We supply printing houses that press braille books between pairs of embossed metal plates.
We need a machine that embosses braille text into those plates, for sale to these houses.

1. It takes folded zinc plates of 285 x 340 mm, 0.6 mm thick when folded, 0.42 kg. Each has two 3.1 mm holes, 300 mm apart and 5 mm from a 340 mm edge.
2. The text field is 245 x 325 mm. Dots are 2.5 mm apart, cells 6 mm and lines 10 mm. Any of the six dots may be left out.
3. Running text goes at 15 cells a second or faster. A full cell in zinc takes 3 kN.
4. Dot height can be set by hand, with at least 2 mm of adjustment.
5. A standing operator changes plates without tools, at a height of 900 to 1,150 mm.
6. Text comes by network or USB, or from a 430 x 160 mm keyboard that can be put away. Its support bears 50 N from resting hands.
7. Nobody can reach the tool or other moving parts from any side while it runs. Opening a guard stops it, and an emergency stop is in the operator's reach.
8. It stands within 1,150 mm width and 1,050 mm depth when closed, and 1,700 mm height when open. It weighs no more than 300 kg. Two people can roll it across a level floor, and it then stands firmly.
9. It runs in a heated print room from 230 V, 50 Hz, with 800 W. There is no compressed air. A power cut must not lose the place in a job.
10. The tool's wearing pieces can be changed with the machine on its stand.
11. We build ten a year in a small machine shop. We can't pay for moulds or casting patterns, and one fitter assembles each machine.

---

**What the text rate asks**

I design for 18 cells a second, which leaves room above the required 15 for line changes. One cycle is then 55.6 ms. The load cases are a 3 kN blow 18 times a second, and a 6 mm plate step between blows.

**Decisions**

1. **Press a whole cell at once.** A single punch would need up to 6 x 15 = 90 blows a second. Six selectable pins under one six-hole die need one blow a cell.

2. **Keep the tool still and move the plate.** Head and pin unit weigh about 11 kg and must stay aligned. The plate with its carriage weighs about 4.4 kg.

3. **Close the frame round the blow.** A C-frame with a reach of 316 mm and arms 72 mm deep and 49 mm thick would bend each arm by 3,000 x 316³ / (3 x 210,000 x 1.52 million) = 0.1 mm, and tilt the die. I use one steel plate, 750 mm wide and 49 mm thick, with a throat of 632 x 123 mm. Its lower beam is 72 mm deep. Taken as simply supported, it bends 3,000 x 632³ / (48 x 210,000 x 1.52 million) = 0.05 mm. At the adjusting screw's bore, the stress is 474,000 / 25,000 = 19 MPa. Tripled for the notch it is 57 MPa, against some 160 MPa that S235 bears in endless reversal.

4. **Drive the stamp with a crank.** An air cylinder at 6 bar would need an 80 mm piston, and there is no air. An eccentric of 2 mm gives a 4 mm stroke.
   - The die meets the plate 120 degrees after top. Even with the full 3 kN there, torque is 3,000 x 0.00173 = 5.2 N m. The servo gives 7.2 N m peak.
   - The last millimetre takes at most 3 J, or 0.48 N m averaged over a turn, against 2.4 N m rated.
   - Two 6004 bearings share the blow, at 1.5 kN each.
   - A 48 mm link joins the shaft to a 25 mm ram. Its lower bush runs dry at 3,000 / (16 x 20) = 9.4 MPa.

5. **Let wedges carry the blow, not magnets.** Each raised pin takes 500 N. A rotary magnet gives only 0.02 / 0.0075 = 2.7 N, so it pushes a slide under the pin. The slide's 30 degree ramp lifts the pin 1 mm, and a flat behind the ramp carries the blow.
   - The 1.5 mm tip sees 500 / 1.77 = 283 MPa, so the pins are hardened tool steel.
   - A hook on the slide draws the pin down again.
   - A sprung stripper goes down 1 mm with the plate. At the drawn setting, raised pins then stand 0.5 mm above it, and lowered pins stay at least 0.3 mm below.

6. **Set dot height under the pins.** The pin unit stands on an M20 x 2 screw. Its nut has six holes, each worth 2 / 6 = 0.33 mm. The range is 2 mm down and 0.5 mm up, with a lock nut below the beam. At the very top, lowered pins come level with the pressed plate's underside and the stamp is clear for only 32 ms, so left-out dots and speed must be tested there.

7. **Step X between blows.** The stamp is clear for 240 degrees, or 37 ms. I allow 30 ms for the move and 7 ms to settle.
   - Acceleration is 4 x 0.006 / 0.03² = 27 m/s², and peak speed is 400 mm/s.
   - The 4.4 kg need about 117 N, plus friction and rotor inertia. The five-phase motor gives 2.1 / 0.0127 = 165 N through a 16-tooth pulley at standstill; its torque curve has to show what is left at 300 rev/min.
   - Two size 15 ball rails, 200 mm apart, carry the Y beam. Steel beams under the table support them.
   - The AT5 belt is 16 mm wide with steel cords, for stiffness.

8. **Keep Y light.** A NEMA 23 motor gives 0.65 / 0.00955 = 68 N. At the beam's free end, its 0.53 kg would hang up to 370 mm beyond a rail and swing at every step. It stands on the rear saddle instead, and the light idler sits at the end.

9. **Hold one edge of the plate.** Two 3 mm pins enter the plate's holes. A flap with two rubber pads closes over the edge, held by magnets. The jaw supports the outer 3 mm of the plate and is relieved beyond, so that the plate can follow the stripper down.

10. **Cover the working side.** A clear polycarbonate hood lifts on two friction hinges. Hinges of 2.6 N m would give 5.2 N m against 4.6 N m of weight; spread and wear can use up that 13%, and the hood could then drop on a hand. I use hinges of 4 N m that keep at least 2.5 N m when worn, so that the pair still holds 5 N m. That is only 9% over the weight, so the finished hood has to be weighed, and needs stronger hinges if thick sheet uses this up. The hood is stiffer to move for it: lifting takes about (8 + 4.6) / 0.36 = 35 N at the handle. A coded switch and a sensor at the hood's toe watch it. Covers leave 8 mm open in the table slots where the saddles run.

11. **Separate machine and stand.** Four rubber mounts stand between them. The stand is slotted aluminium profile round a 600 x 600 mm steel cabinet. Levelling feet carry it in use. Screwed in, they let it down on castors rated at 125 kg each.

12. **Route the wiring for removal.** Seven M12 plugs serve the pin unit. The Y motor and margin sensor use an energy chain on the rear table. Most other leads drop behind the stand and enter the cabinet through glands. A battery supply carries only the 24 V side, so the controller keeps the job's place while the drives stop. For a cut that outlasts the battery, it must also save the place in lasting memory, which is still to be programmed.

**Making ten a year**

- Frame: flame-cut, ground on both faces, then milled. Die and pins are set out from its rear face and dowel holes.
- Head, saddles, slide and housings: milled from bar or plate. Bearing seats and dowel holes share one set-up.
- Shafts, pins and slides: turned or milled soft, hardened, and ground where they run or carry load.
- Sheet-metal brackets, covers and panels: laser-cut, with bends where needed and threads tapped in jigs.
- Tables and stand top: routed from 10 mm phenolic laminate.
- Stand and guard bars: sawn from stock sections.
- Bought: motors, drives, rails, belts, bearings, magnets, sensors, cabinet, hinges and touch panel.

**Assembly and service**

1. Build the stand, fit the cabinet and its wired mounting plate, and close the top.
2. Fit feet, mounts and adjusting screw to the frame, and lift it on by its M16 eye.
3. Add the side members and the finished pin unit.
4. Fit the X drive and beams, then the tables and keyboard tray.
5. Push the head in from behind, then add its front housing, coupling and servo.
6. Fit the Y beam and holder, the guard, the Y drive, and last the panel.
7. For pin service, lower the pin unit, take out the stamp and its clear guards, draw the table hatch to the rear and slide the middle table out to the left, because its edge hides three side-cover screws. The side covers, stripper and upper pin housing come off next, and each pin leaves with its slide.

**Check against the brief**

| Need | Verdict |
|---|---|
| 1. Plate | Met: full size, with pins for its holes |
| 2. Field and pitches | Met: 241 mm of X cell travel plus dot pitch and tip makes 245 mm; Y travel is 330 mm |
| 3. 15 cells a second, 3 kN | Designed for 18; settling in 7 ms, X torque at speed and the slides' change between blows to be tested |
| 4. Dot height | Met: 2.5 mm of adjustment |
| 5. Plate change | Met: no tools, table at 1,030 mm |
| 6. Text input | Met: network, USB and a tray that slides in; 50 N on its runners to be tested |
| 7. Access and stopping | Front guard and emergency stop provided; **missed at the rear and under the table**; stopping time to be measured against a hand's reach under the rising hood, which needs a guard lock if the hand is faster |
| 8. Size, mass, moving | Within limits as drawn: 1,017 x 930 mm closed, 1,543 mm high open, 252 kg; to be checked again with the missing guards, for which 120 mm of depth and 48 kg are left; rolling by two people, and firm standing under the X drive's 117 N thrusts, to be tested |
| 9. Supply and power cut | 230 V met; 800 W and battery hold to be tested; saving the place for longer cuts still to be programmed |
| 10. Wearing pieces | Met, but the stamp's guards and the middle table have to come off as well as the hatch |
| 11. Volume and shop | Met: no moulds or patterns; one-fitter assembly to be tested |

The open rear is the main shortfall. The moving Y assembly closes to less than 5 mm from the frame's post there, and the X carriages can also be reached from below the table. Guards on the machine must close off both places and stop it when opened. Still to be worked out are a rear hood that clears the servo and the Y drive's whole run, a new way for the leads of the servo, the head sensor and the hood's coded switch, which drop through that space (at the left end of its run, the Y belt guard strikes all of them but the servo's power lead), and a screen below the X beams that lets the other leads through and leaves the adjusting screw within reach. The model that follows has none of these, and can't be released without them.

Other trade-offs:

- The X belt puts 220 N on its motor's shaft, which has to be checked against the motor's rating.
- The Y beam's free ends run only 1 mm above the table, which leaves little room in a cold room. How far the steel rail bends the aluminium beam down as both cool has to be worked out, and the beam set higher if it could touch.
- The dry bush should last about 100 million blows, or 1,500 hours of embossing. That is an estimate to be tested.
- Removing the whole pin unit means taking off the Y beam, tables, throat plate, X belt and front X beam first.

design.py (build123d, millimetres) builds the pieces and their assembly, and ends with product, the parts list, where each made piece names the folder of its shop programs. Its other words: bodies: what moves as one, the first standing still; joins: how the copies of a body hold; joints: a tree, each at 0 in the pose drawn; stops: copies that meet at the end of a range; loops: pins that close a linkage; couples: gears, screws, belts and cables; followers: pushed along until they touch; springs: their two ends; cables: drawn only; order: each copy with the way it comes from, and how far; show: about six seconds of the product at work; pushed: stays until it is moved on; bends: pressed aside as the other moves; yearly: how many are made in a year; spec: the ratings, loads, sizes and flows of such a product; drives: what moves each axis; tools: tool points with their payload. Part 1 of 6:

FILE: design.py
"""Braille plate embosser: a fixed stamp and pin unit in a closed frame, and a plate that is moved between them in X and Y."""
import math
from functools import cache

from build123d import *


UP, DOWN, LEFT, RIGHT, FORE, AFT = (0, 0, 1), (0, 0, -1), (-1, 0, 0), (1, 0, 0), (0, -1, 0), (0, 1, 0)
SIDES = (-1, 1)

# Metric screws: pitch, clearance hole, counterbore, cap head, key
PITCH = {3: 0.5, 4: 0.7, 5: 0.8, 6: 1, 8: 1.25, 10: 1.5, 12: 1.75, 16: 2, 20: 2}
CLEAR = {3: 3.4, 4: 4.5, 5: 5.5, 6: 6.6, 8: 9, 10: 11, 12: 13.5}
COUNTERBORE = {3: 6.5, 4: 8.2, 5: 10.2, 6: 11.5, 8: 15}
CAP_HEAD = {3: 5.5, 4: 7, 5: 8.5, 6: 10, 8: 13}
HEX_KEY = {3: 2.5, 4: 3, 5: 4, 6: 5, 8: 6}
NUT = {3: (5.5, 2.4), 4: (7, 3.2), 5: (8, 4.7), 8: (13, 6.8), 10: (16, 8.4), 12: (18, 10.8), 20: (30, 18)}  # across flats, height
THIN_NUT, INSERT_NUT = {5: 2.5, 10: 5, 12: 6}, {4: 5, 5: 6.2}  # heights of ISO 4035 and ISO 10511
LEAD_IN, PRESS, SLIP = 0.5, 0.02, 0.03  # a seat is PRESS under what is pressed into it, a spigot SLIP under its seat

# Stand: profiles with slot 8; half width and depth of each slot's corners
SLOT_40 = [(4, 0), (4, 4.5), (10, 4.5), (10, 7), (4.6, 12.2)]
SLOT_30 = [(4, 0), (4, 2.2), (8.25, 2.2), (8.25, 4.5), (3.75, 9)]
LIP_40, LIP_30 = SLOT_40[1][1], SLOT_30[1][1]
CELL, SMALL_CELL, CORE_D, KEY_HOLE_D = 40, 30, 6.8, 7
STAND_W, STAND_D = 764, 720
LEG_Z, LEG_TOP = 52, 740
LEG_X, LEG_YS = STAND_W / 2 - CELL, (CELL / 2, STAND_D - CELL / 2)
SIDE_RAIL_X, SIDE_RAIL_L = LEG_X - CELL / 2, STAND_D - 2 * CELL
CROSS_RAIL_L = STAND_W - 4 * CELL
LOW_RAIL_Z, MID_RAIL_Z = 90, 400
SIDE_RAIL_ZS = (LOW_RAIL_Z, MID_RAIL_Z, LEG_TOP - CELL / 2)
CROSS_RAIL_ZS = (LOW_RAIL_Z, LEG_TOP - SMALL_CELL / 2)
CONNECTOR, CONNECTOR_LUG = (18, 22, 1.5), (7.8, 4)
BOARD_T, TOP_OVER = 10, 20
TOP_Z = LEG_TOP + BOARD_T
TOP_SCREWS = [(s * SIDE_RAIL_X, y) for s in SIDES for y in (55, STAND_D - 55)]
FOOT_PLATE_T, CASTOR_X, FOOT_BASE_H, FOOT_HEX_H, FOOT_STUD_L = 10, 245, 18, 6, 45  # screwed in, the feet let it down on its castors
OUTRIGGER_Y, OUTRIGGER_END = 290, 518
OUTRIGGER_X = SIDE_RAIL_X + CELL / 2
OUTRIGGER_CORES = (OUTRIGGER_Y - CELL / 2, OUTRIGGER_Y + CELL / 2)
POST_X, POST_Y, POST_TOP = OUTRIGGER_END - CELL / 2, OUTRIGGER_CORES[1], 1120
GUSSET_H, GUSSET_T, GUSSET_SCREW_Z = 60, 6, 42
TYPE_PLATE, TYPE_PLATE_Z, TYPE_PIN_X, TYPE_PIN = (72, 20, 1), 724, 30, (2, 4)

# Touch panel, in the frame of its face
PANEL_W, PANEL_H, PANEL_D, PANEL_T, PANEL_LEAN = 250, 210, 70, 1.5, 45
PANEL_CENTRE = (490, 154, 1157)
SCREEN_Y, BEZEL, SCREEN_BODY = 5, (228, 160, 6), (200, 136, 40)
PANEL_POSTS = [(x * 116, y * 96) for x in SIDES for y in SIDES]
SCREEN_SCREWS = [(x * 108, SCREEN_Y + y * 50) for x in SIDES for y in SIDES]
PANEL_POST_L, PANEL_BACK_T, PANEL_WALL_SCREW_X = 60, 6, 108
PANEL_BACK_Z = -PANEL_T - PANEL_POST_L - PANEL_BACK_T
PANEL_WALL_SCREWS, PANEL_WALL_SCREW_Z = [(s * PANEL_WALL_SCREW_X, -PANEL_H / 2) for s in SIDES], PANEL_BACK_Z + PANEL_BACK_T / 2
PANEL_ARM_W, PANEL_ARM_T, PANEL_ARM_LEG = 40, 8, 96
PANEL_ARM_SCREWS = [(POST_X - PANEL_CENTRE[0], y) for y in (-25, -55)]
PANEL_CABLE = (50, 40)

# Cabinet
CABINET, CABINET_WALL, CABINET_Y, CABINET_Z = (600, 332, 600), 1.5, 20, LOW_RAIL_Z + SMALL_CELL / 2
CABINET_MID_Z, CABINET_BACK = CABINET_Z + CABINET[2] / 2, CABINET_Y + CABINET[1]
CABINET_MOUTH, CABINET_SCREW_YS = 552, (100, 260)
CABINET_GAP, CABINET_WASHER = (CROSS_RAIL_L - CABINET[0]) / 2, (6.4, 18)  # room to slide it in, which washers fill
DOOR, DOOR_Z, DOOR_HINGE = (590, 16, 588), CABINET_MID_Z - 2, (289, 9)
DOOR_Y, HINGE_LUG_ZS = CABINET_Y - 2 - DOOR[1], (DOOR_Z - 220, DOOR_Z + 220)
LOCK_X, LOCK_ZS = -257, (DOOR_Z + 200, DOOR_Z - 200)
# Inside the cabinet
CHASSIS, CHASSIS_Y, CHASSIS_Z, CHASSIS_STUD_L = (540, 530, 4), 327.5, 410, 13
CHASSIS_STUDS = [(x * 255, CHASSIS_Z + z * 250) for x in SIDES for z in SIDES]
GLAND_XS, GLAND_Z, GLAND_D, GLAND_BORE = [35 * k - 15 for k in range(9)], 125, 20, 13
MAINS_PLUG = (150, 800, 18.5)
SWITCH_AT, PORTS_AT = (150, 600), (150, 500)
VENT_W, VENT_HOLE, FAN_AT, FAN_D, OUTLET_AT, OUTLET_D = 148.5, 124, (190, 230), 40, (150, 180), 14
EARTH_X, EARTH_Z, DOOR_EARTH_Z, EARTH_BOSS = 240, 690, 600, (10, 8)
DIN_RAIL_Z, DIN_RAIL_L, DIN_SCREW_XS = 600, 500, (-240, 240)
DUCT_ZS, DUCT_L, DUCT_SCREW_XS = (322, 522), 500, (-200, 0, 200)
LUG, LUG_T, TAG_T = 14, 2, 0.8
PLATE_UNITS = {  # x, z, width, height, depth
    "Battery unit": (-140, 222, 190, 120, 260), "Transformer": (70, 222, 150, 120, 135), "Mains filter": (200, 222, 60, 110, 50),
    "Servo drive": (-215, 422, 70, 125, 180), "X drive": (-140, 422, 45, 125, 110), "Y drive": (-80, 422, 35, 115, 80), "Stepper supply": (-15, 422, 50, 125, 150),
    "Inrush limiter": (40, 422, 40, 125, 70)}
RAIL_UNITS = {  # x, width, height, depth
    "Circuit breakers": (-216, 54, 85, 70), "Contactor": (-165, 45, 70, 80), "Safety relay": (-84, 22.5, 100, 115), "Control supply": (-52, 40, 100, 120), "Fuses": (-20, 22.5, 90, 85),
    "Controller": (70, 150, 100, 75), "Terminals": (185, 70, 55, 45)}
CONTACTOR_PITCH = 46
PCB, PCB_AT, PCB_LIFT = (150, 90, 1.6), (145, 422), 10
PCB_HOLES = [(x * 69, y * 39) for x in (-1, 0, 1) for y in SIDES]
COIL_TERMINALS, SUPPLY_TERMINAL, INPUT_TERMINAL = [(20 * k - 50, -36) for k in range(6)], (-50, 36), (30, 36)

# Frame
AXIS_Y, FRAME_T, FRAME_W, FRAME_Z, FRAME_TOP = 320, 49, 750, 852, 1315  # both faces are ground from plate 50, and die and pins are set out from them
FRONT_Y, BACK_Y = AXIS_Y - FRAME_T / 2, AXIS_Y + FRAME_T / 2
ROOF_ANGLE, ROOF_X, ROOF_R, EAVE_R, INNER_R = 30, 61, 60, 80, 11
ROOF_SLOPE = math.tan(math.radians(ROOF_ANGLE))
FOOT_X, BEAM_Z, THROAT_X, THROAT_Z, THROAT_TOP = 300, 883, 316, 955, 1078
WINDOW_X, WINDOW_Z, WINDOW_APEX = 80, 1140, 1244
GUIDE_W, CRANK_ROOM, TOOLING_HOLE = 56, (66, 1105, 1250), (5, 10)
BAR, BAR_WALL, BAR_X, BAR_Y, BAR_L = (80, 40), 4, 335, 375, 564
BLOCK = (65, 150, 20)
BAR_TOP = FRAME_Z - BLOCK[2]
MOUNT_YS, BLOCK_SCREW_Y, FOOT_SCREW_X = (BAR_Y - 245, BAR_Y + 245), 55, 18
MEMBER_X, MEMBER_T, MEMBER_L, MEMBER_SCREW_ZS, MEMBER_GRIP = 358, 20, 285, (876, 932), 20
MEMBER_TAPS = (30, 135, 265)  # from the frame's face
MEMBER_DOWEL_Z, DOWEL = sum(MEMBER_SCREW_ZS) / 2, (6, 20)
STRIP, STRIP_Z = (660, 59, 8), 883
STRIP_SCREWS = [(-315, 878), (-19, 901), (19, 901), (315, 878)]
FRAME_EARTH = (-255, FRONT_Y + 8, BEAM_Z)
PLUG_XS, PLUG_Z, HARNESS_X, GROMMET_D = (-122, -82, -44, 32, 148, 187, 226), 866, 275, 16

# Tables
TABLE_Z, TABLE_X0, TABLE_X1, TABLE_Y0, TABLE_Y1, TABLE_R, SEAM = 1030, -375, 475, -110, 740, 12, 0.5
TABLE_UNDER = TABLE_Z - BOARD_T
X_RAIL_YS, TABLE_SLOT, SLOT_END, ISLAND = (AXIS_Y - 100, AXIS_Y + 100), 39, 350, (-125, 15)
SLOT_COVER_T, SLOT_COVER_W, SLOT_COVER_LIP, SLOT_COVER_STEP = 2, 77, 11.5, -15  # from the rail's middle; its lip leaves a gap of 8, too narrow for a finger
SLOT_COVER_Z, SLOT_COVER_ROW, SLOT_COVER_XS, SLOT_POST_X = TABLE_UNDER - SLOT_COVER_T, 30, (-283, -65, 150), -65
STRIPPER_HOLE, CHAIN_HOLE = (52, 30), (330, 550)
HATCH_X, HATCH_Y, HATCH_T, LEDGE = 132, 358, 5, 14
HATCH_SCREWS = [(s * (HATCH_X - LEDGE / 2), HATCH_Y - 8) for s in SIDES]
BUTTON_XS, BUTTON_Y, BUTTON_HOLE = (352, 385, 418), -49, 22.3  # 22 mm panel holes, IEC 60947
BUTTON_PLATE, BUTTON_PLATE_X = (134, 88, 2), 390
BUTTON_SCREWS = [(BUTTON_PLATE_X + x * 60, BUTTON_Y + y * 37) for x in SIDES for y in SIDES]
BOX, BOX_SCREWS = (106, 68, 88), [(BUTTON_XS[1] + x * 30, BUTTON_Y + x * 28) for x in SIDES]

# Keyboard tray
TRAY_RAIL, TRAY_RAIL_X, TRAY_RAIL_Z, TRAY_RAIL_L, TRAY_Y = (20, 30), 260, 1001, 280, 19
TRAY, TRAY_Z, TRAY_TRAVEL = (492, 270, 6), 988, 180
TRAY_SCREW_X, TRAY_SCREW_Y, TRAY_BOLT_Y = 236, 115, 70
RUNNER, RUNNER_Y, RUNNER_BOLT_Y = (12.7, 250, 35), 55, 100
ANGLE, ANGLE_T, HANGER_H = 25, 3, 40
HANGER_X = TRAY_RAIL_X + TRAY_RAIL[0] / 2 + RUNNER[0]
HANGER_SCREW_X, HANGER_SCREW_Y = 15, 85
KEYBOARD, KEYBOARD_Y, KEY_PITCH = (430, 160, 17), -35, 19

# X axis
X_AT, X_RANGE, X_OVERRUN = 213, (-171, 80), 5  # from buffer to buffer; the field ends X_OVERRUN before each
X_BEAM, X_BEAM_L, X_BEAM_DOWEL_Y = (40, 25), 2 * MEMBER_X - MEMBER_T, 13
X_BEAM_TOP = THROAT_Z + X_BEAM[1]
X_GUIDE = dict(w=15, h=15, top=28, gap=4.3, wide=34, long=61.4, holes=(26, 26), m=4, deep=5, pitch=60, sink=5.3)  # ball rail size 15
X_RAIL_X, X_RAIL_L = X_AT + sum(X_RANGE) / 2, 310
X_RAIL_HOLES = [X_RAIL_X + k * X_GUIDE["pitch"] for k in range(-2, 3)]
BUFFER_D, BUFFER_H = 14, 20
BUFFER_XS = [X_AT + end + s * (X_GUIDE["long"] + BUFFER_D) / 2 for s, end in zip(SIDES, X_RANGE)]
SADDLE_Z, SADDLE_W = X_BEAM_TOP + X_GUIDE["top"], 40
SADDLE_WEB, SADDLE_SLOT = 5, (SLOT_COVER_Z - 1, TABLE_UNDER + 1)  # the slot's cover passes through the saddle
# Belts: back and land from the cords, half widths of a tooth's root and tip, and the floor of a clamp's groove
AT5, T5 = dict(back=0.9, land=0.6, root=1.8, tip=1.25, floor=2), dict(back=0.5, land=0.5, root=1.3, tip=0.9, floor=1.5)
BELT_PITCH, BELT_TOOTH, BELT_SQUEEZE, CLAMP_GROOVE, CLAMP_FLANK = 5, 1.2, 0.1, 1.4, 30
X_TEETH, X_BELT_W, X_BELT_Y, X_BELT_Z, X_MOTOR_X, X_SPAN = 16, 16, 256.5, 988, -232, 560  # the belt's stiffness is 1,000 N/mm
X_PULLEY_R = X_TEETH * BELT_PITCH / (2 * math.pi)
X_BELT_TOP, X_BELT_GROOVE = X_BELT_Z + X_PULLEY_R + AT5["back"], AT5["back"] + AT5["land"] - BELT_SQUEEZE
X_MOTOR = dict(side=60, long=87, holes=50, pilot=36, shaft=10, out=24, encoder=(44, 18))  # five-phase, frame 60
X_OVERHANG, X_PULLEY_TAP, Y_HUB_D = 17, 5, 14  # the X belt runs close to its motor's face
X_MOTOR_Y, X_BRACKET_T, X_BRACKET_SCREW, X_BRACKET_SINK = X_BELT_Y + X_OVERHANG, 5, (18, 938), 6
X_CLAMP_SCREW, X_CLAMP_SINK, X_CLAMP, TRIP_BAR = 10.5, 7, (30, 29, 6), (24, 8, 33.5)
LIMIT_REACH = 10.5  # the trip bar meets a roller so far before it, just as the field ends, and has pressed it 1 mm further on
LIMIT_XS = [X_AT + end + s * (LIMIT_REACH - X_OVERRUN) for s, end in zip(SIDES, X_RANGE)]
LIMIT_BODY, LIMIT_HOLES = (27.8, 10.3, 15.9), [(s * 11.1, -s * 5.15) for s in SIDES]  # V3 microswitch
LIMIT_Z, LIMIT_PIVOT, TRIP_SCREW, TRIP_WASHER = 967, (-11, -5, 9.5), (6, 1012.5), (3.2, 7, 0.5)
X_SENSOR = (280, -13)
SENSOR_L, SENSOR_GAP, SENSOR_NUT = 25, 0.6, (5, NUT[5][0], THIN_NUT[5])
SHEET_T, X_TROUGH_XS, X_TROUGH_W, X_TROUGH_Z, X_TROUGH_LIP = 1, (X_MOTOR_X - 24, X_BEAM_L / 2 - 1), 33, 964, 1009
X_TROUGH_SCREWS = [(x, 971) for x in (-170, 250)]

# Y axis
Y_RANGE = (-90, 240)
Y_BEAM, Y_BEAM_Z, Y_BEAM_YS = (35, 6), TABLE_Z + 1, (-48, 790)
Y_BEAM_TOP = Y_BEAM_Z + Y_BEAM[1]
Y_GUIDE = dict(w=15, h=10, top=16, gap=4, wide=32, long=43, holes=(20, 25), m=3, deep=4, pitch=40, sink=4.5)  # miniature ball rail size 15
Y_RAIL_YS, Y_CARRIAGE_YS = (-15, 660), (95, 400)
Y_RAIL_HOLES = [k * Y_GUIDE["pitch"] for k in range(17)]
Y_BEAM_SCREW = 9.5
Y_STOP, Y_STOP_SCREW, BUMPER, Y_BUMPER_Z = (20, 28, 14), 7, (10, 8.4, 3), 9
Y_STOP_YS = [y + end + s * (Y_GUIDE["long"] / 2 + BUMPER[2] + Y_STOP[1] / 2) for s, y, end in zip(SIDES, Y_CARRIAGE_YS, Y_RANGE)]
SLIDE_Z, SLIDE_T, SLIDE_SINK, SLIDE_YS, SLIDE_RIGHT, SLIDE_HEAD = Y_BEAM_TOP + Y_GUIDE["top"], 7, 4, (50, 527), 16.5, (18.5, 108)
GROOVE_PLATE, GROOVE_PLATE_Y, Y_CLAMP_SCREW = (26, 14, 2), 150, 8.5
Y_CLAMP, Y_PAD_T, Y_CLAMP_Y, Y_FLAG_X, Y_FLAG_L = (26, 25, 4), 6, 512.5, 17.5, 12
Y_TEETH, Y_BELT_W, Y_MOTOR_Y, Y_SPAN = 12, 6, 395, 385  # the motor stands on the rear saddle, and the beam's free end carries only the idler
Y_PULLEY_R = Y_TEETH * BELT_PITCH / (2 * math.pi)
Y_BELT_LOW, Y_BELT_GROOVE = SLIDE_Z + SLIDE_T + Y_PAD_T, T5["back"] + T5["land"] - BELT_SQUEEZE
Y_BELT_Z, Y_IDLER_Y = Y_BELT_LOW + T5["back"] + Y_PULLEY_R, Y_MOTOR_Y + Y_SPAN
Y_MOTOR = dict(side=56.4, long=45, holes=47.14, pilot=38.1, shaft=6.35, out=24)  # NEMA 23
Y_BRACKET_X, Y_BRACKET_T, IDLER_SCREW_YS = 20, 3, (720, 740)
Y_HOME = Y_RANGE[0] + 7  # here the front edge of the belt pad's flag reaches the margin sensor
Y_FOOT_SCREWS, Y_SENSOR = [(36, y) for y in (-8, 8)], (Y_CLAMP_Y + Y_CLAMP[1] / 2 - Y_FLAG_L + Y_HOME, SLIDE_Z + SLIDE_T + 3.5)
Y_COVER_XS, Y_COVER_YS, Y_COVER_TOP, Y_COVER_SCREWS = (-41, Y_BRACKET_X + Y_BRACKET_T + SHEET_T), (367, 800), 1101, [(430, 1078), (728, 1058)]

# Plate and holder; x from the middle of the Y beam
WORK, WORK_EDGE, WORK_Y, WORK_Z = (285, 340, 0.6), -23.5, 245, TABLE_Z + 2.5
JAW_FACE, JAW_X, JAW_T, JAW_LIP, JAW_L = WORK_EDGE + 0.5, WORK_EDGE + 1, 6, 1.5, WORK[1] + 1
JAW_LAND, JAW_TOE, JAW_RELIEF = WORK_EDGE - 3, WORK_EDGE - 9.5, 0.4  # beyond its narrow land the plate is free to follow the stripper down
JAW_SCREW_YS = (-120, -40, 40, 120)
FLAP_W, FLAP_Z, FLAP_DROP, FLAP_BEVEL, PIVOT_D, PIVOT_T = 8, WORK_Z + 12, 9.7, 2.3, 4, 8
FLAP_X = JAW_FACE - FLAP_W / 2
LOCATOR_X, LOCATOR_Y, LOCATOR_D, LOCATOR_SHANK, LOCATOR_L = WORK_EDGE - 5, 150, 3, 3.5, 4.5
PIVOT_SCREW_ZS, FLAP_RELIEF, LEVER = (1042, 1049), 2.5, (26, 22, 14)
FLAP_MAGNET, FLAP_MAGNET_YS, FLAP_MAGNET_Z, LEVER_MAGNET = (6, 3), (-105, -35, 35, 105), -5.7, (4, 3)
FLAP_PAD, FLAP_PAD_X, FLAP_PAD_Y, FLAP_PAD_SINK = (12, 2.5, 3), 1.75, 135, 1  # squeezed 0.3, they hold the plate with 30 N

# Head
SHAFT_Z, THROW, LINK_L, LINK_T = 1211, 2, 48, 20
WRIST_Z, WRIST_D = SHAFT_Z + THROW - LINK_L, 16
HEAD_W, HEAD_Z, HEAD_TOP, HEAD_CORNER, HEAD_T, COVER_T, HEAD_PLATE_T = 126, 1134, 1311, 28, 26, 3, 20
COVER_Y = FRONT_Y - HEAD_T - COVER_T
MAIN_BEARING, NEEDLES, WRIST_BUSH = (20, 42, 12), (25, 32, 20), (16, 18, 20)  # 6004, HK2520, ISO 3547
WRIST_PIN, BUSH_OVER = (WRIST_D - 0.02, 35), 0.04  # the pin is f7; both bushes are sold oversize for H7 seats, and are pressed in on a sizing mandrel
NIPPLE, NIPPLE_HEAD, GREASE_WAY = (5, 4.5), (7, 1.5), 3.2
RAM_D, RAM_Z, RAM_BUSH_D, GUIDE_Z, GUIDE_H = 25, 1066, 32, 1083, 50
WRIST_EYE_R, FORK_D, FORK_BASE, FORK_ROOM = WRIST_BUSH[1] / 2 + 5, 36, 8, 2  # the ram's forked head stands above its bush
PLATE_SCREWS = [(s * x, z) for x, z in ((52, 1108), (19, 1298)) for s in SIDES]
HOUSING_SCREWS = [(s * 52, z) for z in (1165, 1255) for s in SIDES]
COVER_SCREWS = [(s * 53, z) for z in (1143, 1276) for s in SIDES]
HEAD_DOWELS = [(s * 52, SHAFT_Z) for s in SIDES]
GUIDE_SCREWS = [(s * 22, GUIDE_Z + z) for z in (14, 40) for s in SIDES]
ROTOR_D, ROTOR_T, ROTOR_BORE, ROTOR_BAR, ROTOR_Y = 50, 8, 16, 32, FRONT_Y - 23.5
HEAD_SENSOR_Z, HEAD_SENSOR_XS, HEAD_CABLE = SHAFT_Z + ROTOR_BAR + 1.5 + 6, (-8, 8), (26, 1264)
SERVO = dict(side=80, long=125, holes=63.6, pilot=70, shaft=19, out=35)
SERVO_PLUG = (15, 100)
CASE_L, CASE_BORE, CASE_LID, CASE_LID_SCREW, DRIVE_END_D = 60, 60, (60, 52, 2), (24, 20), 14
CASE_DOWELS, SMALL_DOWEL = [(s * 35, 0) for s in SIDES], (4, 14)  # they centre the motor on the shaft
CASE_Y = BACK_Y + HEAD_PLATE_T
SERVO_Y = CASE_Y + CASE_L
COUPLING, COUPLING_GAP, COUPLING_SCREW = (40, 48), 9, 9
COUPLING_Y = SERVO_Y - COUPLING_GAP - COUPLING[1]
NAME_PLATE, NAME_PLATE_Z, STRIKE, STRIKE_SCREW_X = (82, 46, 1), 1246, (55, 32), 21
STAMP_Z, STAMP_D, STAMP_SHANK, STAMP_SCREW_Z = WORK_Z + 3.6, 15.5, (12, 5), RAM_Z + 3  # the short spigot comes out over the lowered pin unit
DIE_D, DIE_MOUTH = 1.9, 2.3  # the polished mouths leave 0.4 round a pin
SHIELD_R, SHIELD_Z, SHIELD_T, SHIELD_SCREW_R, SHIELD_ANGLES = 16, 1050, 3, 21, ((-150, -90, -30), (30, 150))

# Pin unit; x and y from the stamp's axis
DOT, TIP_D, PIN_W, PIN_LIFT, RAMP = 2.5, 1.5, 5, 1, 30  # medium braille
DOTS = [(s * DOT / 2, row * DOT) for s in SIDES for row in (1, 0, -1)]
OUTER_T, MIDDLE_T, PLAY = 3, 2, 0.04
PACK = 2 * OUTER_T + MIDDLE_T
BASE_Z, FLOOR_Z, SPLIT_Z, GUIDE_TOP, HOUSING_W, UPPER_D = 968, 990, 996, 1018, 50, 30
BASE_D, STEADY_SCREWS, STEADY_PLAY = FRAME_T + 1.5, [(s * 100, 949) for s in SIDES], 0.03
TIP_Z, TIP_L = WORK_Z - 0.5 - PIN_LIFT, 5
RAMP_H, TONGUE_L, SLIDE_X = 0.6, 6, 4.7
RAMP_SLOPE = math.tan(math.radians(RAMP))
RAMP_L, LIFT_RUN = RAMP_H / RAMP_SLOPE, PIN_LIFT / RAMP_SLOPE
SPUR_T, SPUR_LAND, SPUR_LEAD, SPUR_PLAY, SPUR_R, HOOK_LAND, CAM_SLOT_L = 1.5, 1, 0.3, 0.2, 1.1, 0.5, 13.5  # each pin's spur runs in a cranked slot of its slide, under a hook
SPUR_Z, HOOK_X = PIN_LIFT + SPUR_PLAY, TONGUE_L + HOOK_LAND
CREST_X, CREST_Z = SLIDE_X + HOOK_X - DOT / 2, SPUR_Z + SPUR_T + PIN_LIFT  # the top of the spur's ramp, which lies under the hook while the pin is down
OUTER_EYE, MIDDLE_EYE, WIRE_D, WIRE_R, WIRE_OFF = 30, 43, 1.5, 3, 3
WIRE_Z = (FLOOR_Z + SPLIT_Z) / 2
CRANK_R, SWING, MAGNET_D, MAGNET_L, ARMATURE_T, MAGNET_SCREW = 7.5, 35, 25.4, 12, 3, 8
CRANK_X = CRANK_R * math.sin(math.radians(SWING / 2))
MAGNET_Z = WIRE_Z - CRANK_R * math.cos(math.radians(SWING / 2))
OUTER_MAGNET_X, MIDDLE_MAGNET_X, FLAG_R = 62, 95, 18
ARMATURE_Y = BASE_D / 2 - MAGNET_L - 0.2 - ARMATURE_T
CHEEK_W, CHEEK_Z, CHEEK_TOP, CHEEK_T = 224, 943, 1012, 6
CHEEK_SCREWS = [(s * 18, z) for z in (975, 987) for s in SIDES]
HOUSING_BOLTS, HOUSING_DOWELS = [(x * 19, y * 10) for x in SIDES for y in SIDES], [(10.5, -10), (-9, 10)]
STRIPPER_Z, WING, BOSS_W, BOSS_BEVEL, SPRING_X, LEVEL_X = 1022, (46, 26, 3.5), 18, 2.5, 11.5, 19
GUIDE_PIN, GUIDE_PIN_Y, GUIDE_PIN_TOP = (4, 20), 9, STRIPPER_Z + 6.5
SPRING_D, SPRING_WIRE, SPRING_Z, SPRING_TOP = 6, 0.8, GUIDE_TOP - 7, STRIPPER_Z + 1
SIDE_COVER_X, SIDE_COVER_T, SIDE_COVER_SCREWS = 27, 3, [(40, -1), (104, -1), (78, 1)]
KEEPER_X, KEEPER_W, KEEPER_Z, KEEPER_SLOT, KEEPER_PLAY, KEEPER_SCREW_XS = (39, 89), 19, 991, 5.5, 0.2, (48, 80)
KEEPER_OUTER_END, KEEPER_MIDDLE_START, NUT_WINDOW = 56, 54, 56
LIFT_D, SPIGOT, LIFT_Z, SHAFT_NUT, SEAT_SCREW_Z = 20, (14, 14), 854, (38, 11), BASE_Z + 7

# Guard, drawn shut, from its hinge
CROSSBAR, CROSSBAR_XS, CROSSBAR_Z, CAP_T = 40, (68, 306), 1098, 4
CROSSBAR_SCREW_XS, CROSSBAR_WALL, CROSSBAR_STRIP, STRIP_HOLD_XS = (110, 264), 4, (12, 30), (137, 237)
HINGE_X, HINGE_Y, HINGE_Z, HINGE_W, HINGE_DROP, HINGE_SCREW_X = 202, FRONT_Y - 23, 1140, 36, 9, 11
LEAF_SCREW_Y, FIXED_SCREW_Y, BACKING_T = -18, 13, 5
HOOD_W, HOOD_T, HOOD_FLAT, HOOD_L, HOOD_SLOPE, HOOD_LIP, HOOD_R = 644, 6, 100, 360, 12, 106, 6
HOOD_FALL = math.tan(math.radians(HOOD_SLOPE))
WALL_X, HANDLE_X, HANDLE_Z, CATCH_Y = 317, 57.5, -87, 153
WALL_SCREW_YS = (20, 75, 130, 230, 330)
GUARD_SWITCH, GUARD_SWITCH_SCREW, ACTUATOR = (32 - WALL_X, FRONT_Y - 33), 12, (-25, -69)
TOE_Z, HOOD_BUMPER_Y = TABLE_Z + BUMPER[2], -76
TOE_SENSOR, TOE_SENSOR_AT = (12, 50), (-WALL_X - 2, -58)  # it lets go before the hood's lip is 10 above the table
TOE_FLAG, TOE_FLAG_SCREW = (12, 16, 17), (4, 10)
GUARD_OPEN = 90


def at(point, way=UP):
    """A place whose z axis points along way."""
    return Location(Plane(point, z_dir=way))


def rows(pitch_x, pitch_y=None):
    """The four corners of a hole pattern."""
    return [(x * pitch_x / 2, y * (pitch_y or pitch_x) / 2) for x in SIDES for y in SIDES]


def outline(*corners):
    """A sketch through the corners (x, y) or (x, y, radius)."""
    with BuildSketch() as sketch:
        Polygon(*[corner[:2] for corner in corners], align=None)
        for x, y, *radius in corners:
            if radius:
                fillet(sketch.vertices().sort_by_distance((x, y, 0))[0], radius[0])
    return sketch.sketch


def mirrored(*corners):
    """The right half of an outline, completed by its left half."""
    return [*corners, *[(-x, *rest) for x, *rest in corners[::-1]]]


def square(x0, x1, y0, y1, radius=0):
    return [(x, y, radius)[:3 if radius else 2] for x, y in ((x0, y0), (x1, y0), (x1, y1), (x0, y1))]


def prism(axis, corners, start, end, mode=Mode.ADD):
    """Extrudes an outline along an axis; its corners are (y, z) along x, (x, z) along y and (x, y) along z."""
    plane = {"x": Plane.YZ.offset(start), "y": Plane.XZ.offset(-end), "z": Plane.XY.offset(start)}[axis]
    extrude(plane * outline(*corners), amount=end - start, dir=plane.z_dir, mode=mode)


def block(x0, x1, y0, y1, z0, z1, mode=Mode.ADD):
    with Locations(((x0 + x1) / 2, (y0 + y1) / 2, (z0 + z1) / 2)):
        Box(abs(x1 - x0), abs(y1 - y0), abs(z1 - z0), mode=mode)


def boss(points, d, length, way=UP):
    with Locations(*[at(p, way) for p in points]):
        Cylinder(d / 2, length, align=(Align.CENTER, Align.CENTER, Align.MIN))


def hexagon(z, flats, height, mode=Mode.ADD):
    with BuildSketch(Plane.XY.offset(z)) as sketch:
        RegularPolygon(flats / 2, 6, major_radius=False)
    extrude(sketch.sketch, amount=height, mode=mode)


def turned(*corners, mode=Mode.ADD):
    """Revolves an outline of (radius, z) about z."""
    revolve(Plane.XZ * outline(*corners), Axis.Z, mode=mode)


def holes(points, d, depth, way=UP):
    """Plain holes; way points out of the face that they start in."""
    with Locations(*[at(p, way) for p in points]):
        Cylinder(d / 2, depth, align=(Align.CENTER, Align.CENTER, Align.MAX), mode=Mode.SUBTRACT)


def sunk(points, d, rim, way=UP):
    """A 90 degree countersink or lead-in, from diameter rim down to d."""
    with Locations(*[at(p, way) for p in points]):
        Cone(d / 2, rim / 2, (rim - d) / 2, align=(Align.CENTER, Align.CENTER, Align.MAX), mode=Mode.SUBTRACT)


def tapped(points, m, depth, way=UP):
    """Blind threads, drilled two pitches deeper."""
    holes(points, m, depth, way)
    holes(points, round(m - PITCH[m], 1), depth + 2 * PITCH[m], way)


def counterbored(points, m, depth, sink, way=UP):
    holes(points, CLEAR[m], depth, way)
    holes(points, COUNTERBORE[m], sink, way)


def countersunk(points, m, depth, way=UP):
    holes(points, CLEAR[m], depth, way)
    sunk(points, CLEAR[m], 2.24 * m, way)


def seat(points, d, depth, way=UP):
    """A reamed or bored hole with its lead-in."""
    holes(points, d, depth, way)
    sunk(points, d, d + 2 * LEAD_IN, way)


def on_z(z, points):
    return [(x, y, z) for x, y in points]


def on_y(y, points):
    return [(x, y, z) for x, z in points]


def on_x(x, points):
    return [(x, y, z) for y, z in points]


# ---------------------------------------------------------------- Stand
@cache
def profile_section(cells, size=CELL):
    """Slotted profile of one or two cells, with a core for M8 in each."""
    slot = mirrored(*[(w, size / 2 - d) for w, d in (SLOT_40 if size == CELL else SLOT_30)])
    cores = [((k - (cells - 1) / 2) * size, 0) for k in range(cells)]
    groove = outline(*slot)
    with BuildSketch() as section:
        RectangleRounded(cells * size, size, size / 10 if size == CELL else 2)
        for (x, y), end in zip((cores[0], cores[-1]), (90, -90)):
            with Locations(*[Location((x, y, 0), (0, 0, turn)) for turn in (0, 180, end)]):
                add(groove, mode=Mode.SUBTRACT)
        with Locations(*cores):
            Circle(CORE_D / 2, mode=Mode.SUBTRACT)
        if size == CELL:
            with Locations(*rows(cells * size - 10, size - 10)):
                Rectangle(5, 5, mode=Mode.SUBTRACT)
        if cells == 2:
            Polygon(*mirrored((7.5, -17.5), (7.5, -12), (13.5, -6), (13.5, 6), (7.5, 12), (7.5, 17.5)), align=None, mode=Mode.SUBTRACT)
    return section.sketch


CORE_TAP = 24


@cache
def make_leg():
    with BuildPart() as leg:
        extrude(profile_section(2), amount=LEG_TOP - LEG_Z)
        holes([(s * CELL / 2, 0, 0) for s in SIDES], 8, CORE_TAP, DOWN)
        holes([(CELL / 2, -CELL / 2, z - LEG_Z) for z in SIDE_RAIL_ZS], KEY_HOLE_D, CELL, FORE)
        holes([(-CELL, 0, z - LEG_Z) for z in CROSS_RAIL_ZS], KEY_HOLE_D, 2 * CELL, LEFT)
    return leg.part


def make_plate_leg():
    """The front right leg, drilled for the type plate."""
    plain = make_leg()
    with BuildPart() as leg:
        add(plain)
        holes([(s * TYPE_PIN_X, CELL / 2, TYPE_PLATE_Z - LEG_Z) for s in SIDES], TYPE_PIN[0], TYPE_PIN[1] - 0.5, AFT)
    return leg.part


@cache
def make_side_rail():
    with BuildPart() as rail:
        extrude(profile_section(1), amount=SIDE_RAIL_L)
        holes([(0, 0, 0)], 8, CORE_TAP, DOWN)
        holes([(0, 0, SIDE_RAIL_L)], 8, CORE_TAP)
        holes([(CELL / 2, 0, y - CELL) for y in OUTRIGGER_CORES], KEY_HOLE_D, CELL, RIGHT)
    return rail.part


@cache
def make_cross_rail():
    with BuildPart() as rail:
        extrude(profile_section(1, SMALL_CELL), amount=CROSS_RAIL_L)
        holes([(0, 0, 0)], 8, CORE_TAP, DOWN)
        holes([(0, 0, CROSS_RAIL_L)], 8, CORE_TAP)
    return rail.part


def make_outrigger():
    with BuildPart() as arm:
        extrude(profile_section(2), amount=OUTRIGGER_END - OUTRIGGER_X)
        holes([(s * CELL / 2, 0, 0) for s in SIDES], 8, CORE_TAP, DOWN)
        holes([(CELL / 2, -CELL / 2, POST_X - OUTRIGGER_X)], KEY_HOLE_D, CELL, FORE)
    return arm.part


def make_post():
    with BuildPart() as post:
        extrude(profile_section(1), amount=POST_TOP - LEG_TOP)
        holes([(0, 0, 0)], 8, CORE_TAP, DOWN)
        holes([(0, 0, POST_TOP - LEG_TOP)], 8, CORE_TAP)
    return post.part


@cache
def make_foot_plate():
    with BuildPart() as plate:
        prism("z", square(-CELL, CELL, -CELL / 2, CELL / 2, 4), 0, FOOT_PLATE_T)
        countersunk([(s * CELL / 2, 0, 0) for s in SIDES], 8, FOOT_PLATE_T, DOWN)
        holes([(0, 0, 0)], 10, FOOT_PLATE_T, DOWN)
    return plate.part


def make_stand_top():
    half = STAND_W / 2 + TOP_OVER
    with BuildPart() as top:
        prism("z", square(-half, half, -TOP_OVER, STAND_D + TOP_OVER, TABLE_R), 0, BOARD_T)
        countersunk(on_z(BOARD_T, TOP_SCREWS), 6, BOARD_T)
    return top.part


def make_type_plate():
    w, h, t = TYPE_PLATE
    with BuildPart() as plate:
        prism("y", square(-w / 2, w / 2, -h / 2, h / 2, 2), -t, 0)
        holes([(s * TYPE_PIN_X, -t, 0) for s in SIDES], TYPE_PIN[0] + 0.4, t, FORE)
    return plate.part


def make_panel_housing():
    """A tray of four folded walls with open corners."""
    t, w, h = PANEL_T, PANEL_W / 2, PANEL_H / 2
    with BuildPart() as housing:
        for axis, reach, half in (("y", w, h), ("x", h, w)):
            section = mirrored((reach, 0, 2 * t), (reach, -PANEL_D), (reach - t, -PANEL_D), (reach - t, -t, t))
            prism(axis, section, -half + 2 * t + 0.5, half - 2 * t - 0.5)
        prism("z", square(-SCREEN_BODY[0] / 2 - 1, SCREEN_BODY[0] / 2 + 1, SCREEN_Y - SCREEN_BODY[1] / 2 - 1, SCREEN_Y + SCREEN_BODY[1] / 2 + 1, 2), -t, 0, Mode.SUBTRACT)
        holes(on_z(0, PANEL_POSTS + SCREEN_SCREWS), CLEAR[3], t)
        holes(on_z(PANEL_WALL_SCREW_Z, PANEL_WALL_SCREWS), CLEAR[3], t, FORE)
    return housing.part


def make_panel_back():
    """Its lower edge bears on the housing's wall, which is screwed to it."""
    w, h = PANEL_W / 2 - PANEL_T - SEAM, PANEL_H / 2 - PANEL_T
    with BuildPart() as back:
        prism("z", square(-w, w, -h, h - SEAM, 2), 0, PANEL_BACK_T)
        holes(on_z(0, PANEL_POSTS), CLEAR[3], PANEL_BACK_T, DOWN)
        holes(on_z(0, PANEL_ARM_SCREWS), CLEAR[5], PANEL_BACK_T, DOWN)
        holes(on_z(0, [PANEL_CABLE]), GLAND_D, PANEL_BACK_T, DOWN)
        tapped([(x, -h, PANEL_BACK_T / 2) for x, y in PANEL_WALL_SCREWS], 3, 8, FORE)
    return back.part


PANEL = Pos(*PANEL_CENTRE) * Rot(90 - PANEL_LEAN, 0, 0)
PANEL_OUT = (0, -math.cos(math.radians(PANEL_LEAN)), math.sin(math.radians(PANEL_LEAN)))
PANEL_IN, PANEL_DOWN = tuple(-v for v in PANEL_OUT), (0, -PANEL_OUT[2], PANEL_OUT[1])


def on_panel(z, points):
    return [tuple((PANEL * Pos(x, y, z)).position) for x, y in points]


def make_panel_arm():
    """Lies on the post's top and falls along the panel's back."""
    t, origin = PANEL_ARM_T, Vector(POST_X, POST_Y, POST_TOP)
    screws = [Vector(p) - origin for p in on_panel(PANEL_BACK_Z, PANEL_ARM_SCREWS)]
    sin, cos = math.sin(math.radians(90 - PANEL_LEAN)), math.cos(math.radians(90 - PANEL_LEAN))
    knee = screws[0].Y + (t - screws[0].Z) * cos / sin
    toe = (knee - PANEL_ARM_LEG * cos, t - PANEL_ARM_LEG * sin)
    with BuildPart() as arm:
        prism("x", [(CELL / 2, 0), (CELL / 2, t), (knee, t, 2.5 * t), toe, (toe[0] + t * sin, toe[1] - t * cos), (knee + t * sin / (1 + cos), 0, 1.5 * t)], -PANEL_ARM_W / 2, PANEL_ARM_W / 2)
        holes([(0, 0, t)], CLEAR[8], t)
        holes(screws, CLEAR[5], t, PANEL_OUT)
    return arm.part


UNIT_SCREWS = [(x + s * (w / 2 - 8), z + k * (h + LUG) / 2) for x, z, w, h, d in PLATE_UNITS.values() for s, k in (rows(2) if w > 100 else ((-1, -1), (1, 1)))]
DIN_SCREWS = [(x, DIN_RAIL_Z) for x in DIN_SCREW_XS]
DUCT_SCREWS = [(x, z) for z in DUCT_ZS for x in DUCT_SCREW_XS]
PCB_POSTS = [(PCB_AT[0] + x, PCB_AT[1] + z) for x, z in PCB_HOLES]
EARTH_SCREW = (250, 560)


def make_mounting_plate():
    w, h, t = CHASSIS
    with BuildPart() as plate:
        prism("y", square(-w / 2, w / 2, -h / 2, h / 2, 4), 0, t)
        for points, d in ((CHASSIS_STUDS, CLEAR[8]), (UNIT_SCREWS + DIN_SCREWS + DUCT_SCREWS + [EARTH_SCREW], 4), (PCB_POSTS, 3)):
            holes([(x, 0, z - CHASSIS_Z) for x, z in points], d, t, FORE)
    return plate.part


def make_magnet_board():
    with BuildPart() as board:
        block(-PCB[0] / 2, PCB[0] / 2, -PCB[1] / 2, PCB[1] / 2, 0, PCB[2])
        holes(on_z(PCB[2], PCB_HOLES), 3.2, PCB[2])
    return board.part


# ---------------------------------------------------------------- Frame
@cache
def make_base_bar():
    w, h = BAR
    with BuildPart() as bar:
        prism("y", square(-w / 2, w / 2, -h, 0, 5), -BAR_L / 2, BAR_L / 2)
        prism("y", square(-w / 2 + BAR_WALL, w / 2 - BAR_WALL, -h + BAR_WALL, -BAR_WALL, 5 - BAR_WALL), -BAR_L / 2, BAR_L / 2, Mode.SUBTRACT)
        holes([(0, y - BAR_Y, 0) for y in MOUNT_YS], CLEAR[12], h)
        holes([(0, AXIS_Y + s * BLOCK_SCREW_Y - BAR_Y, 0) for s in SIDES], CLEAR[8], BAR_WALL)
        holes([(0, AXIS_Y + s * BLOCK_SCREW_Y - BAR_Y, -h) for s in SIDES], 22, BAR_WALL, DOWN)  # for the nut's socket
    return bar.part


@cache
def make_foot_block():
    w, d, h = BLOCK
    with BuildPart() as foot:
        block(-w / 2, w / 2, -d / 2, d / 2, 0, h)
        holes([(0, s * BLOCK_SCREW_Y, h) for s in SIDES], CLEAR[8], h)
        counterbored([(s * FOOT_SCREW_X, 0, 0) for s in SIDES], 8, h, 9, DOWN)
    return foot.part


FOOT_SCREWS = [(s * BAR_X + k * FOOT_SCREW_X, AXIS_Y) for s in SIDES for k in SIDES]
MEMBER_SCREWS = [(s * MEMBER_X, z) for s in SIDES for z in MEMBER_SCREW_ZS]
MEMBER_DOWELS = [(s * MEMBER_X, MEMBER_DOWEL_Z) for s in SIDES]
CROSSBAR_SCREWS = [(s * x, CROSSBAR_Z) for s in SIDES for x in CROSSBAR_SCREW_XS]
X_BRACKET_SCREWS = [(X_MOTOR_X + s * X_BRACKET_SCREW[0], X_BRACKET_SCREW[1]) for s in SIDES]
X_IDLER = (X_MOTOR_X + X_SPAN, X_BELT_Z)

def make_frame():
    """Bridge, posts and lower beam in one plate, so that the blow stays inside it. Origin: on the floor under the stamp."""
    w, t = FRAME_W / 2, FRAME_T / 2
    with BuildPart() as frame:
        prism("y", mirrored((FOOT_X, BEAM_Z, 16), (FOOT_X, FRAME_Z), (w, FRAME_Z), (w, FRAME_TOP - (w - ROOF_X) * ROOF_SLOPE, EAVE_R), (ROOF_X, FRAME_TOP, ROOF_R)), -t, t)
        for s in SIDES:
            tip = WINDOW_X + (WINDOW_APEX - WINDOW_Z) / ROOF_SLOPE
            prism("y", [(s * WINDOW_X, WINDOW_Z, INNER_R), (s * tip, WINDOW_Z, INNER_R), (s * WINDOW_X, WINDOW_APEX, INNER_R)], -t, t, Mode.SUBTRACT)
        prism("y", square(-THROAT_X, THROAT_X, THROAT_Z, THROAT_TOP, INNER_R), -t, t, Mode.SUBTRACT)
        block(-GUIDE_W / 2, GUIDE_W / 2, -t, t, THROAT_TOP - 1, SHAFT_Z, Mode.SUBTRACT)
        prism("y", square(-CRANK_ROOM[0] / 2, CRANK_ROOM[0] / 2, *CRANK_ROOM[1:], INNER_R), -t, t, Mode.SUBTRACT)
        counterbored(on_y(-t, PLATE_SCREWS), 8, FRAME_T, 9, FORE)
        counterbored(on_y(-t, STRIP_SCREWS), 8, FRAME_T, 9, FORE)
        holes(on_y(-t, CROSSBAR_SCREWS + [HEAD_CABLE]), CLEAR[6], FRAME_T, FORE)
        tapped(on_y(-t, HOUSING_SCREWS + X_BRACKET_SCREWS), 6, 15, FORE)
        tapped(on_y(-t, [X_IDLER]), 8, 16, FORE)
        holes(on_y(-t, HEAD_DOWELS + MEMBER_DOWELS), DOWEL[0] - PRESS, FRAME_T, FORE)
        for y, way in ((-t, FORE), (t, AFT)):
            tapped(on_y(y, MEMBER_SCREWS), 8, 13, way)
            sunk(on_y(y, HEAD_DOWELS + MEMBER_DOWELS), DOWEL[0] - PRESS, DOWEL[0] + 2 * LEAD_IN, way)
        tapped([(x, 0, FRAME_Z) for x, y in FOOT_SCREWS], 8, 12, DOWN)
        tapped([Vector(FRAME_EARTH) - (0, AXIS_Y, 0)], 4, 8, DOWN)
        tapped([(0, 0, FRAME_TOP)], 16, 31)
        holes([(0, -t, PLATE_SCREWS[-1][1])], *TOOLING_HOLE, FORE)
        holes([(0, 0, BEAM_Z)], LIFT_D + SLIP, THROAT_Z - BEAM_Z, DOWN)
    return frame.part


X_BEAM_U = FRONT_Y - X_RAIL_YS[0]
X_BEAM_Z = THROAT_Z + X_BEAM[1] / 2
MEMBER_NOTCH = [s * (SLOT_COVER_W / 2 + SEAM) - X_BEAM_U for s in SIDES]


@cache
def make_side_member():
    """Gusset and table arm; it reaches along -y from the frame's face. Dowels set it on the frame, and the X beam on it."""
    t = MEMBER_T / 2
    with BuildPart() as member:
        prism("x", [(0, FRAME_Z), (0, TABLE_UNDER), (-MEMBER_L, TABLE_UNDER), (-MEMBER_L, TABLE_UNDER - 12), (-112, 985, 12), (-100, 950, 6), (-32, 945, 9), (-50, FRAME_Z)], -t, t)
        block(-t, t, *MEMBER_NOTCH, SLOT_COVER_Z, TABLE_UNDER, Mode.SUBTRACT)
        for z in MEMBER_SCREW_ZS:
            holes([(0, 0, z)], CLEAR[8], 52, AFT)
            holes([(0, -52, z)], COUNTERBORE[8], 52 - MEMBER_GRIP, FORE)
        seat([(0, 0, MEMBER_DOWEL_Z)], DOWEL[0] + PRESS, DOWEL[1] / 2 + 2, AFT)
        holes([(t, -X_BEAM_U, X_BEAM_Z)], CLEAR[8], MEMBER_T, RIGHT)
        holes([(t, -X_BEAM_U + s * X_BEAM_DOWEL_Y, X_BEAM_Z) for s in SIDES], DOWEL[0] - PRESS, MEMBER_T, RIGHT)
        tapped([(0, -u, TABLE_UNDER) for u in MEMBER_TAPS], 5, 8.5)
    return member.part


def make_plug_strip():
    w, h, t = STRIP
    with BuildPart() as strip:
        prism("y", square(-w / 2, w / 2, -h / 2, h / 2, 3), 0, t)
        holes([(x, 0, z - STRIP_Z) for x, z in STRIP_SCREWS], 8, t, FORE)
        holes([(x, 0, PLUG_Z - STRIP_Z) for x in PLUG_XS], 12, t, FORE)
        holes([(s * HARNESS_X, 0, PLUG_Z - STRIP_Z) for s in SIDES], GROMMET_D, t, FORE)
    return strip.part


# ---------------------------------------------------------------- Tables
FRONT_SLOT = [X_RAIL_YS[0] + s * TABLE_SLOT / 2 for s in SIDES]
REAR_SLOT = [X_RAIL_YS[1] + s * TABLE_SLOT / 2 for s in SIDES]
FRONT_TABLE_SCREWS = [(s * MEMBER_X, FRONT_Y - u) for s in SIDES for u in MEMBER_TAPS[1:]]
REAR_TABLE_SCREWS = [(s * MEMBER_X, BACK_Y + u) for s in SIDES for u in MEMBER_TAPS[1:]]
MIDDLE_TABLE_SCREWS = [(s * MEMBER_X, FRONT_Y - MEMBER_TAPS[0]) for s in SIDES]
THROAT_SCREWS = [(s * MEMBER_X, BACK_Y + MEMBER_TAPS[0]) for s in SIDES]
HANGER_SCREWS = [(s * (HANGER_X + HANGER_SCREW_X), RUNNER_Y + k * HANGER_SCREW_Y) for s in SIDES for k in SIDES]
COVER_OUTER_SCREWS, COVER_INNER_SCREWS = [(x, -SLOT_COVER_ROW) for x in SLOT_COVER_XS], [(x, SLOT_COVER_ROW) for x in SLOT_COVER_XS if x < SLOT_COVER_STEP]


def at_slot(side, points):
    """Points of the slot cover, on the table at the front or the rear slot."""
    return [(x, X_RAIL_YS[side > 0] - side * y) for x, y in points]


@cache
def make_slot_cover():
    """Shuts a slot from below and ties its two boards. Origin: over the rail, at half its thickness; the frame lies toward +y."""
    w, t, end = SLOT_COVER_W / 2, SLOT_COVER_T / 2, MEMBER_X + MEMBER_T / 2
    with BuildPart() as cover:
        prism("z", [(TABLE_X0, -w), (end, -w), (end, SLOT_COVER_LIP), (SLOT_COVER_STEP, SLOT_COVER_LIP, 3), (SLOT_COVER_STEP, w, 3), (TABLE_X0, w)], -t, t)
        holes(on_z(t, COVER_OUTER_SCREWS + COVER_INNER_SCREWS), 4, SLOT_COVER_T)
        holes([(SLOT_POST_X, 0, t)], CLEAR[3], SLOT_COVER_T)
    return cover.part


def make_front_table():
    near, far = FRONT_SLOT
    with BuildPart() as table:
        prism("z", [(TABLE_X0, TABLE_Y0, TABLE_R), (TABLE_X1, TABLE_Y0, TABLE_R), (TABLE_X1, far), (SLOT_END, far), (SLOT_END, near, 6), (ISLAND[1], near, 6),
                    (ISLAND[1], far), (ISLAND[0], far), (ISLAND[0], near, 6), (TABLE_X0, near)], 0, BOARD_T)
        prism("z", square(BUTTON_XS[0] - 17, BUTTON_XS[2] + 17, BUTTON_Y - 21, BUTTON_Y + 21, 6), 0, BOARD_T, Mode.SUBTRACT)
        countersunk(on_z(BOARD_T, FRONT_TABLE_SCREWS + HANGER_SCREWS), 5, BOARD_T)
        countersunk(on_z(BOARD_T, BOX_SCREWS + at_slot(-1, COVER_OUTER_SCREWS)), 4, BOARD_T)
        holes([(SLOT_POST_X, X_RAIL_YS[0], BOARD_T)], CLEAR[6], BOARD_T)  # for the head of the post's screw
        holes([(*TOE_SENSOR_AT, BOARD_T)], TOE_SENSOR[0], BOARD_T)
        holes(on_z(BOARD_T, BUTTON_SCREWS), 3, BOARD_T)
    return table.part


def make_middle_table():
    with BuildPart() as table:
        block(TABLE_X0, TABLE_X1, FRONT_SLOT[1] + SEAM, FRONT_Y - SEAM, 0, BOARD_T)
        countersunk(on_z(BOARD_T, MIDDLE_TABLE_SCREWS), 5, BOARD_T)
        countersunk(on_z(BOARD_T, at_slot(-1, COVER_INNER_SCREWS)), 4, BOARD_T)
    return table.part


def make_throat_plate():
    inner, outer, back = THROAT_X - SEAM, FRAME_W / 2 + SEAM, BACK_Y + 4
    with BuildPart() as plate:
        prism("z", [(-inner, FRONT_Y), (inner, FRONT_Y), (inner, back, 4), (outer, back, 4), (outer, FRONT_Y), (TABLE_X1, FRONT_Y), (TABLE_X1, REAR_SLOT[0]),
                    (TABLE_X0, REAR_SLOT[0]), (TABLE_X0, back), (-inner, back, 4)], 0, BOARD_T)
        for x, floor in ((HATCH_X - LEDGE, 0), (HATCH_X, BOARD_T - HATCH_T)):
            prism("z", mirrored((x, FRONT_Y), (x, HATCH_Y, 3.2)), floor, BOARD_T, Mode.SUBTRACT)
        holes(on_z(BOARD_T - HATCH_T, HATCH_SCREWS), 4, BOARD_T - HATCH_T)
        countersunk(on_z(BOARD_T, THROAT_SCREWS), 5, BOARD_T)
        countersunk(on_z(BOARD_T, at_slot(1, COVER_INNER_SCREWS)), 4, BOARD_T)
    return plate.part


def make_hatch():
    """With the stamp out, it comes out to the rear, so that the pins can be oiled and changed."""
    w, d = STRIPPER_HOLE
    with BuildPart() as hatch:
        prism("z", mirrored((HATCH_X - SEAM, FRONT_Y), (HATCH_X - SEAM, HATCH_Y - SEAM, 3)), 0, HATCH_T)
        prism("z", square(-w / 2, w / 2, AXIS_Y - d / 2, AXIS_Y + d / 2, 5), 0, HATCH_T, Mode.SUBTRACT)
        countersunk(on_z(HATCH_T, HATCH_SCREWS), 4, HATCH_T)
    return hatch.part


def make_rear_table():
    with BuildPart() as table:
        prism("z", [(TABLE_X0, REAR_SLOT[1]), (TABLE_X1, REAR_SLOT[1]), (TABLE_X1, TABLE_Y1, TABLE_R), (TABLE_X0, TABLE_Y1, TABLE_R)], 0, BOARD_T)
        countersunk(on_z(BOARD_T, REAR_TABLE_SCREWS), 5, BOARD_T)
        countersunk(on_z(BOARD_T, at_slot(1, COVER_OUTER_SCREWS)), 4, BOARD_T)
        holes(on_z(BOARD_T, [CHAIN_HOLE]), GROMMET_D, BOARD_T)
    return table.part


def make_button_plate():
    w, d, t = BUTTON_PLATE
    with BuildPart() as plate:
        prism("z", square(-w / 2, w / 2, -d / 2, d / 2, 4), 0, t)
        holes([(x - BUTTON_PLATE_X, 0, t) for x in BUTTON_XS], BUTTON_HOLE, t)
        holes([(x - BUTTON_PLATE_X, y - BUTTON_Y, t) for x, y in BUTTON_SCREWS], CLEAR[3], t)
    return plate.part
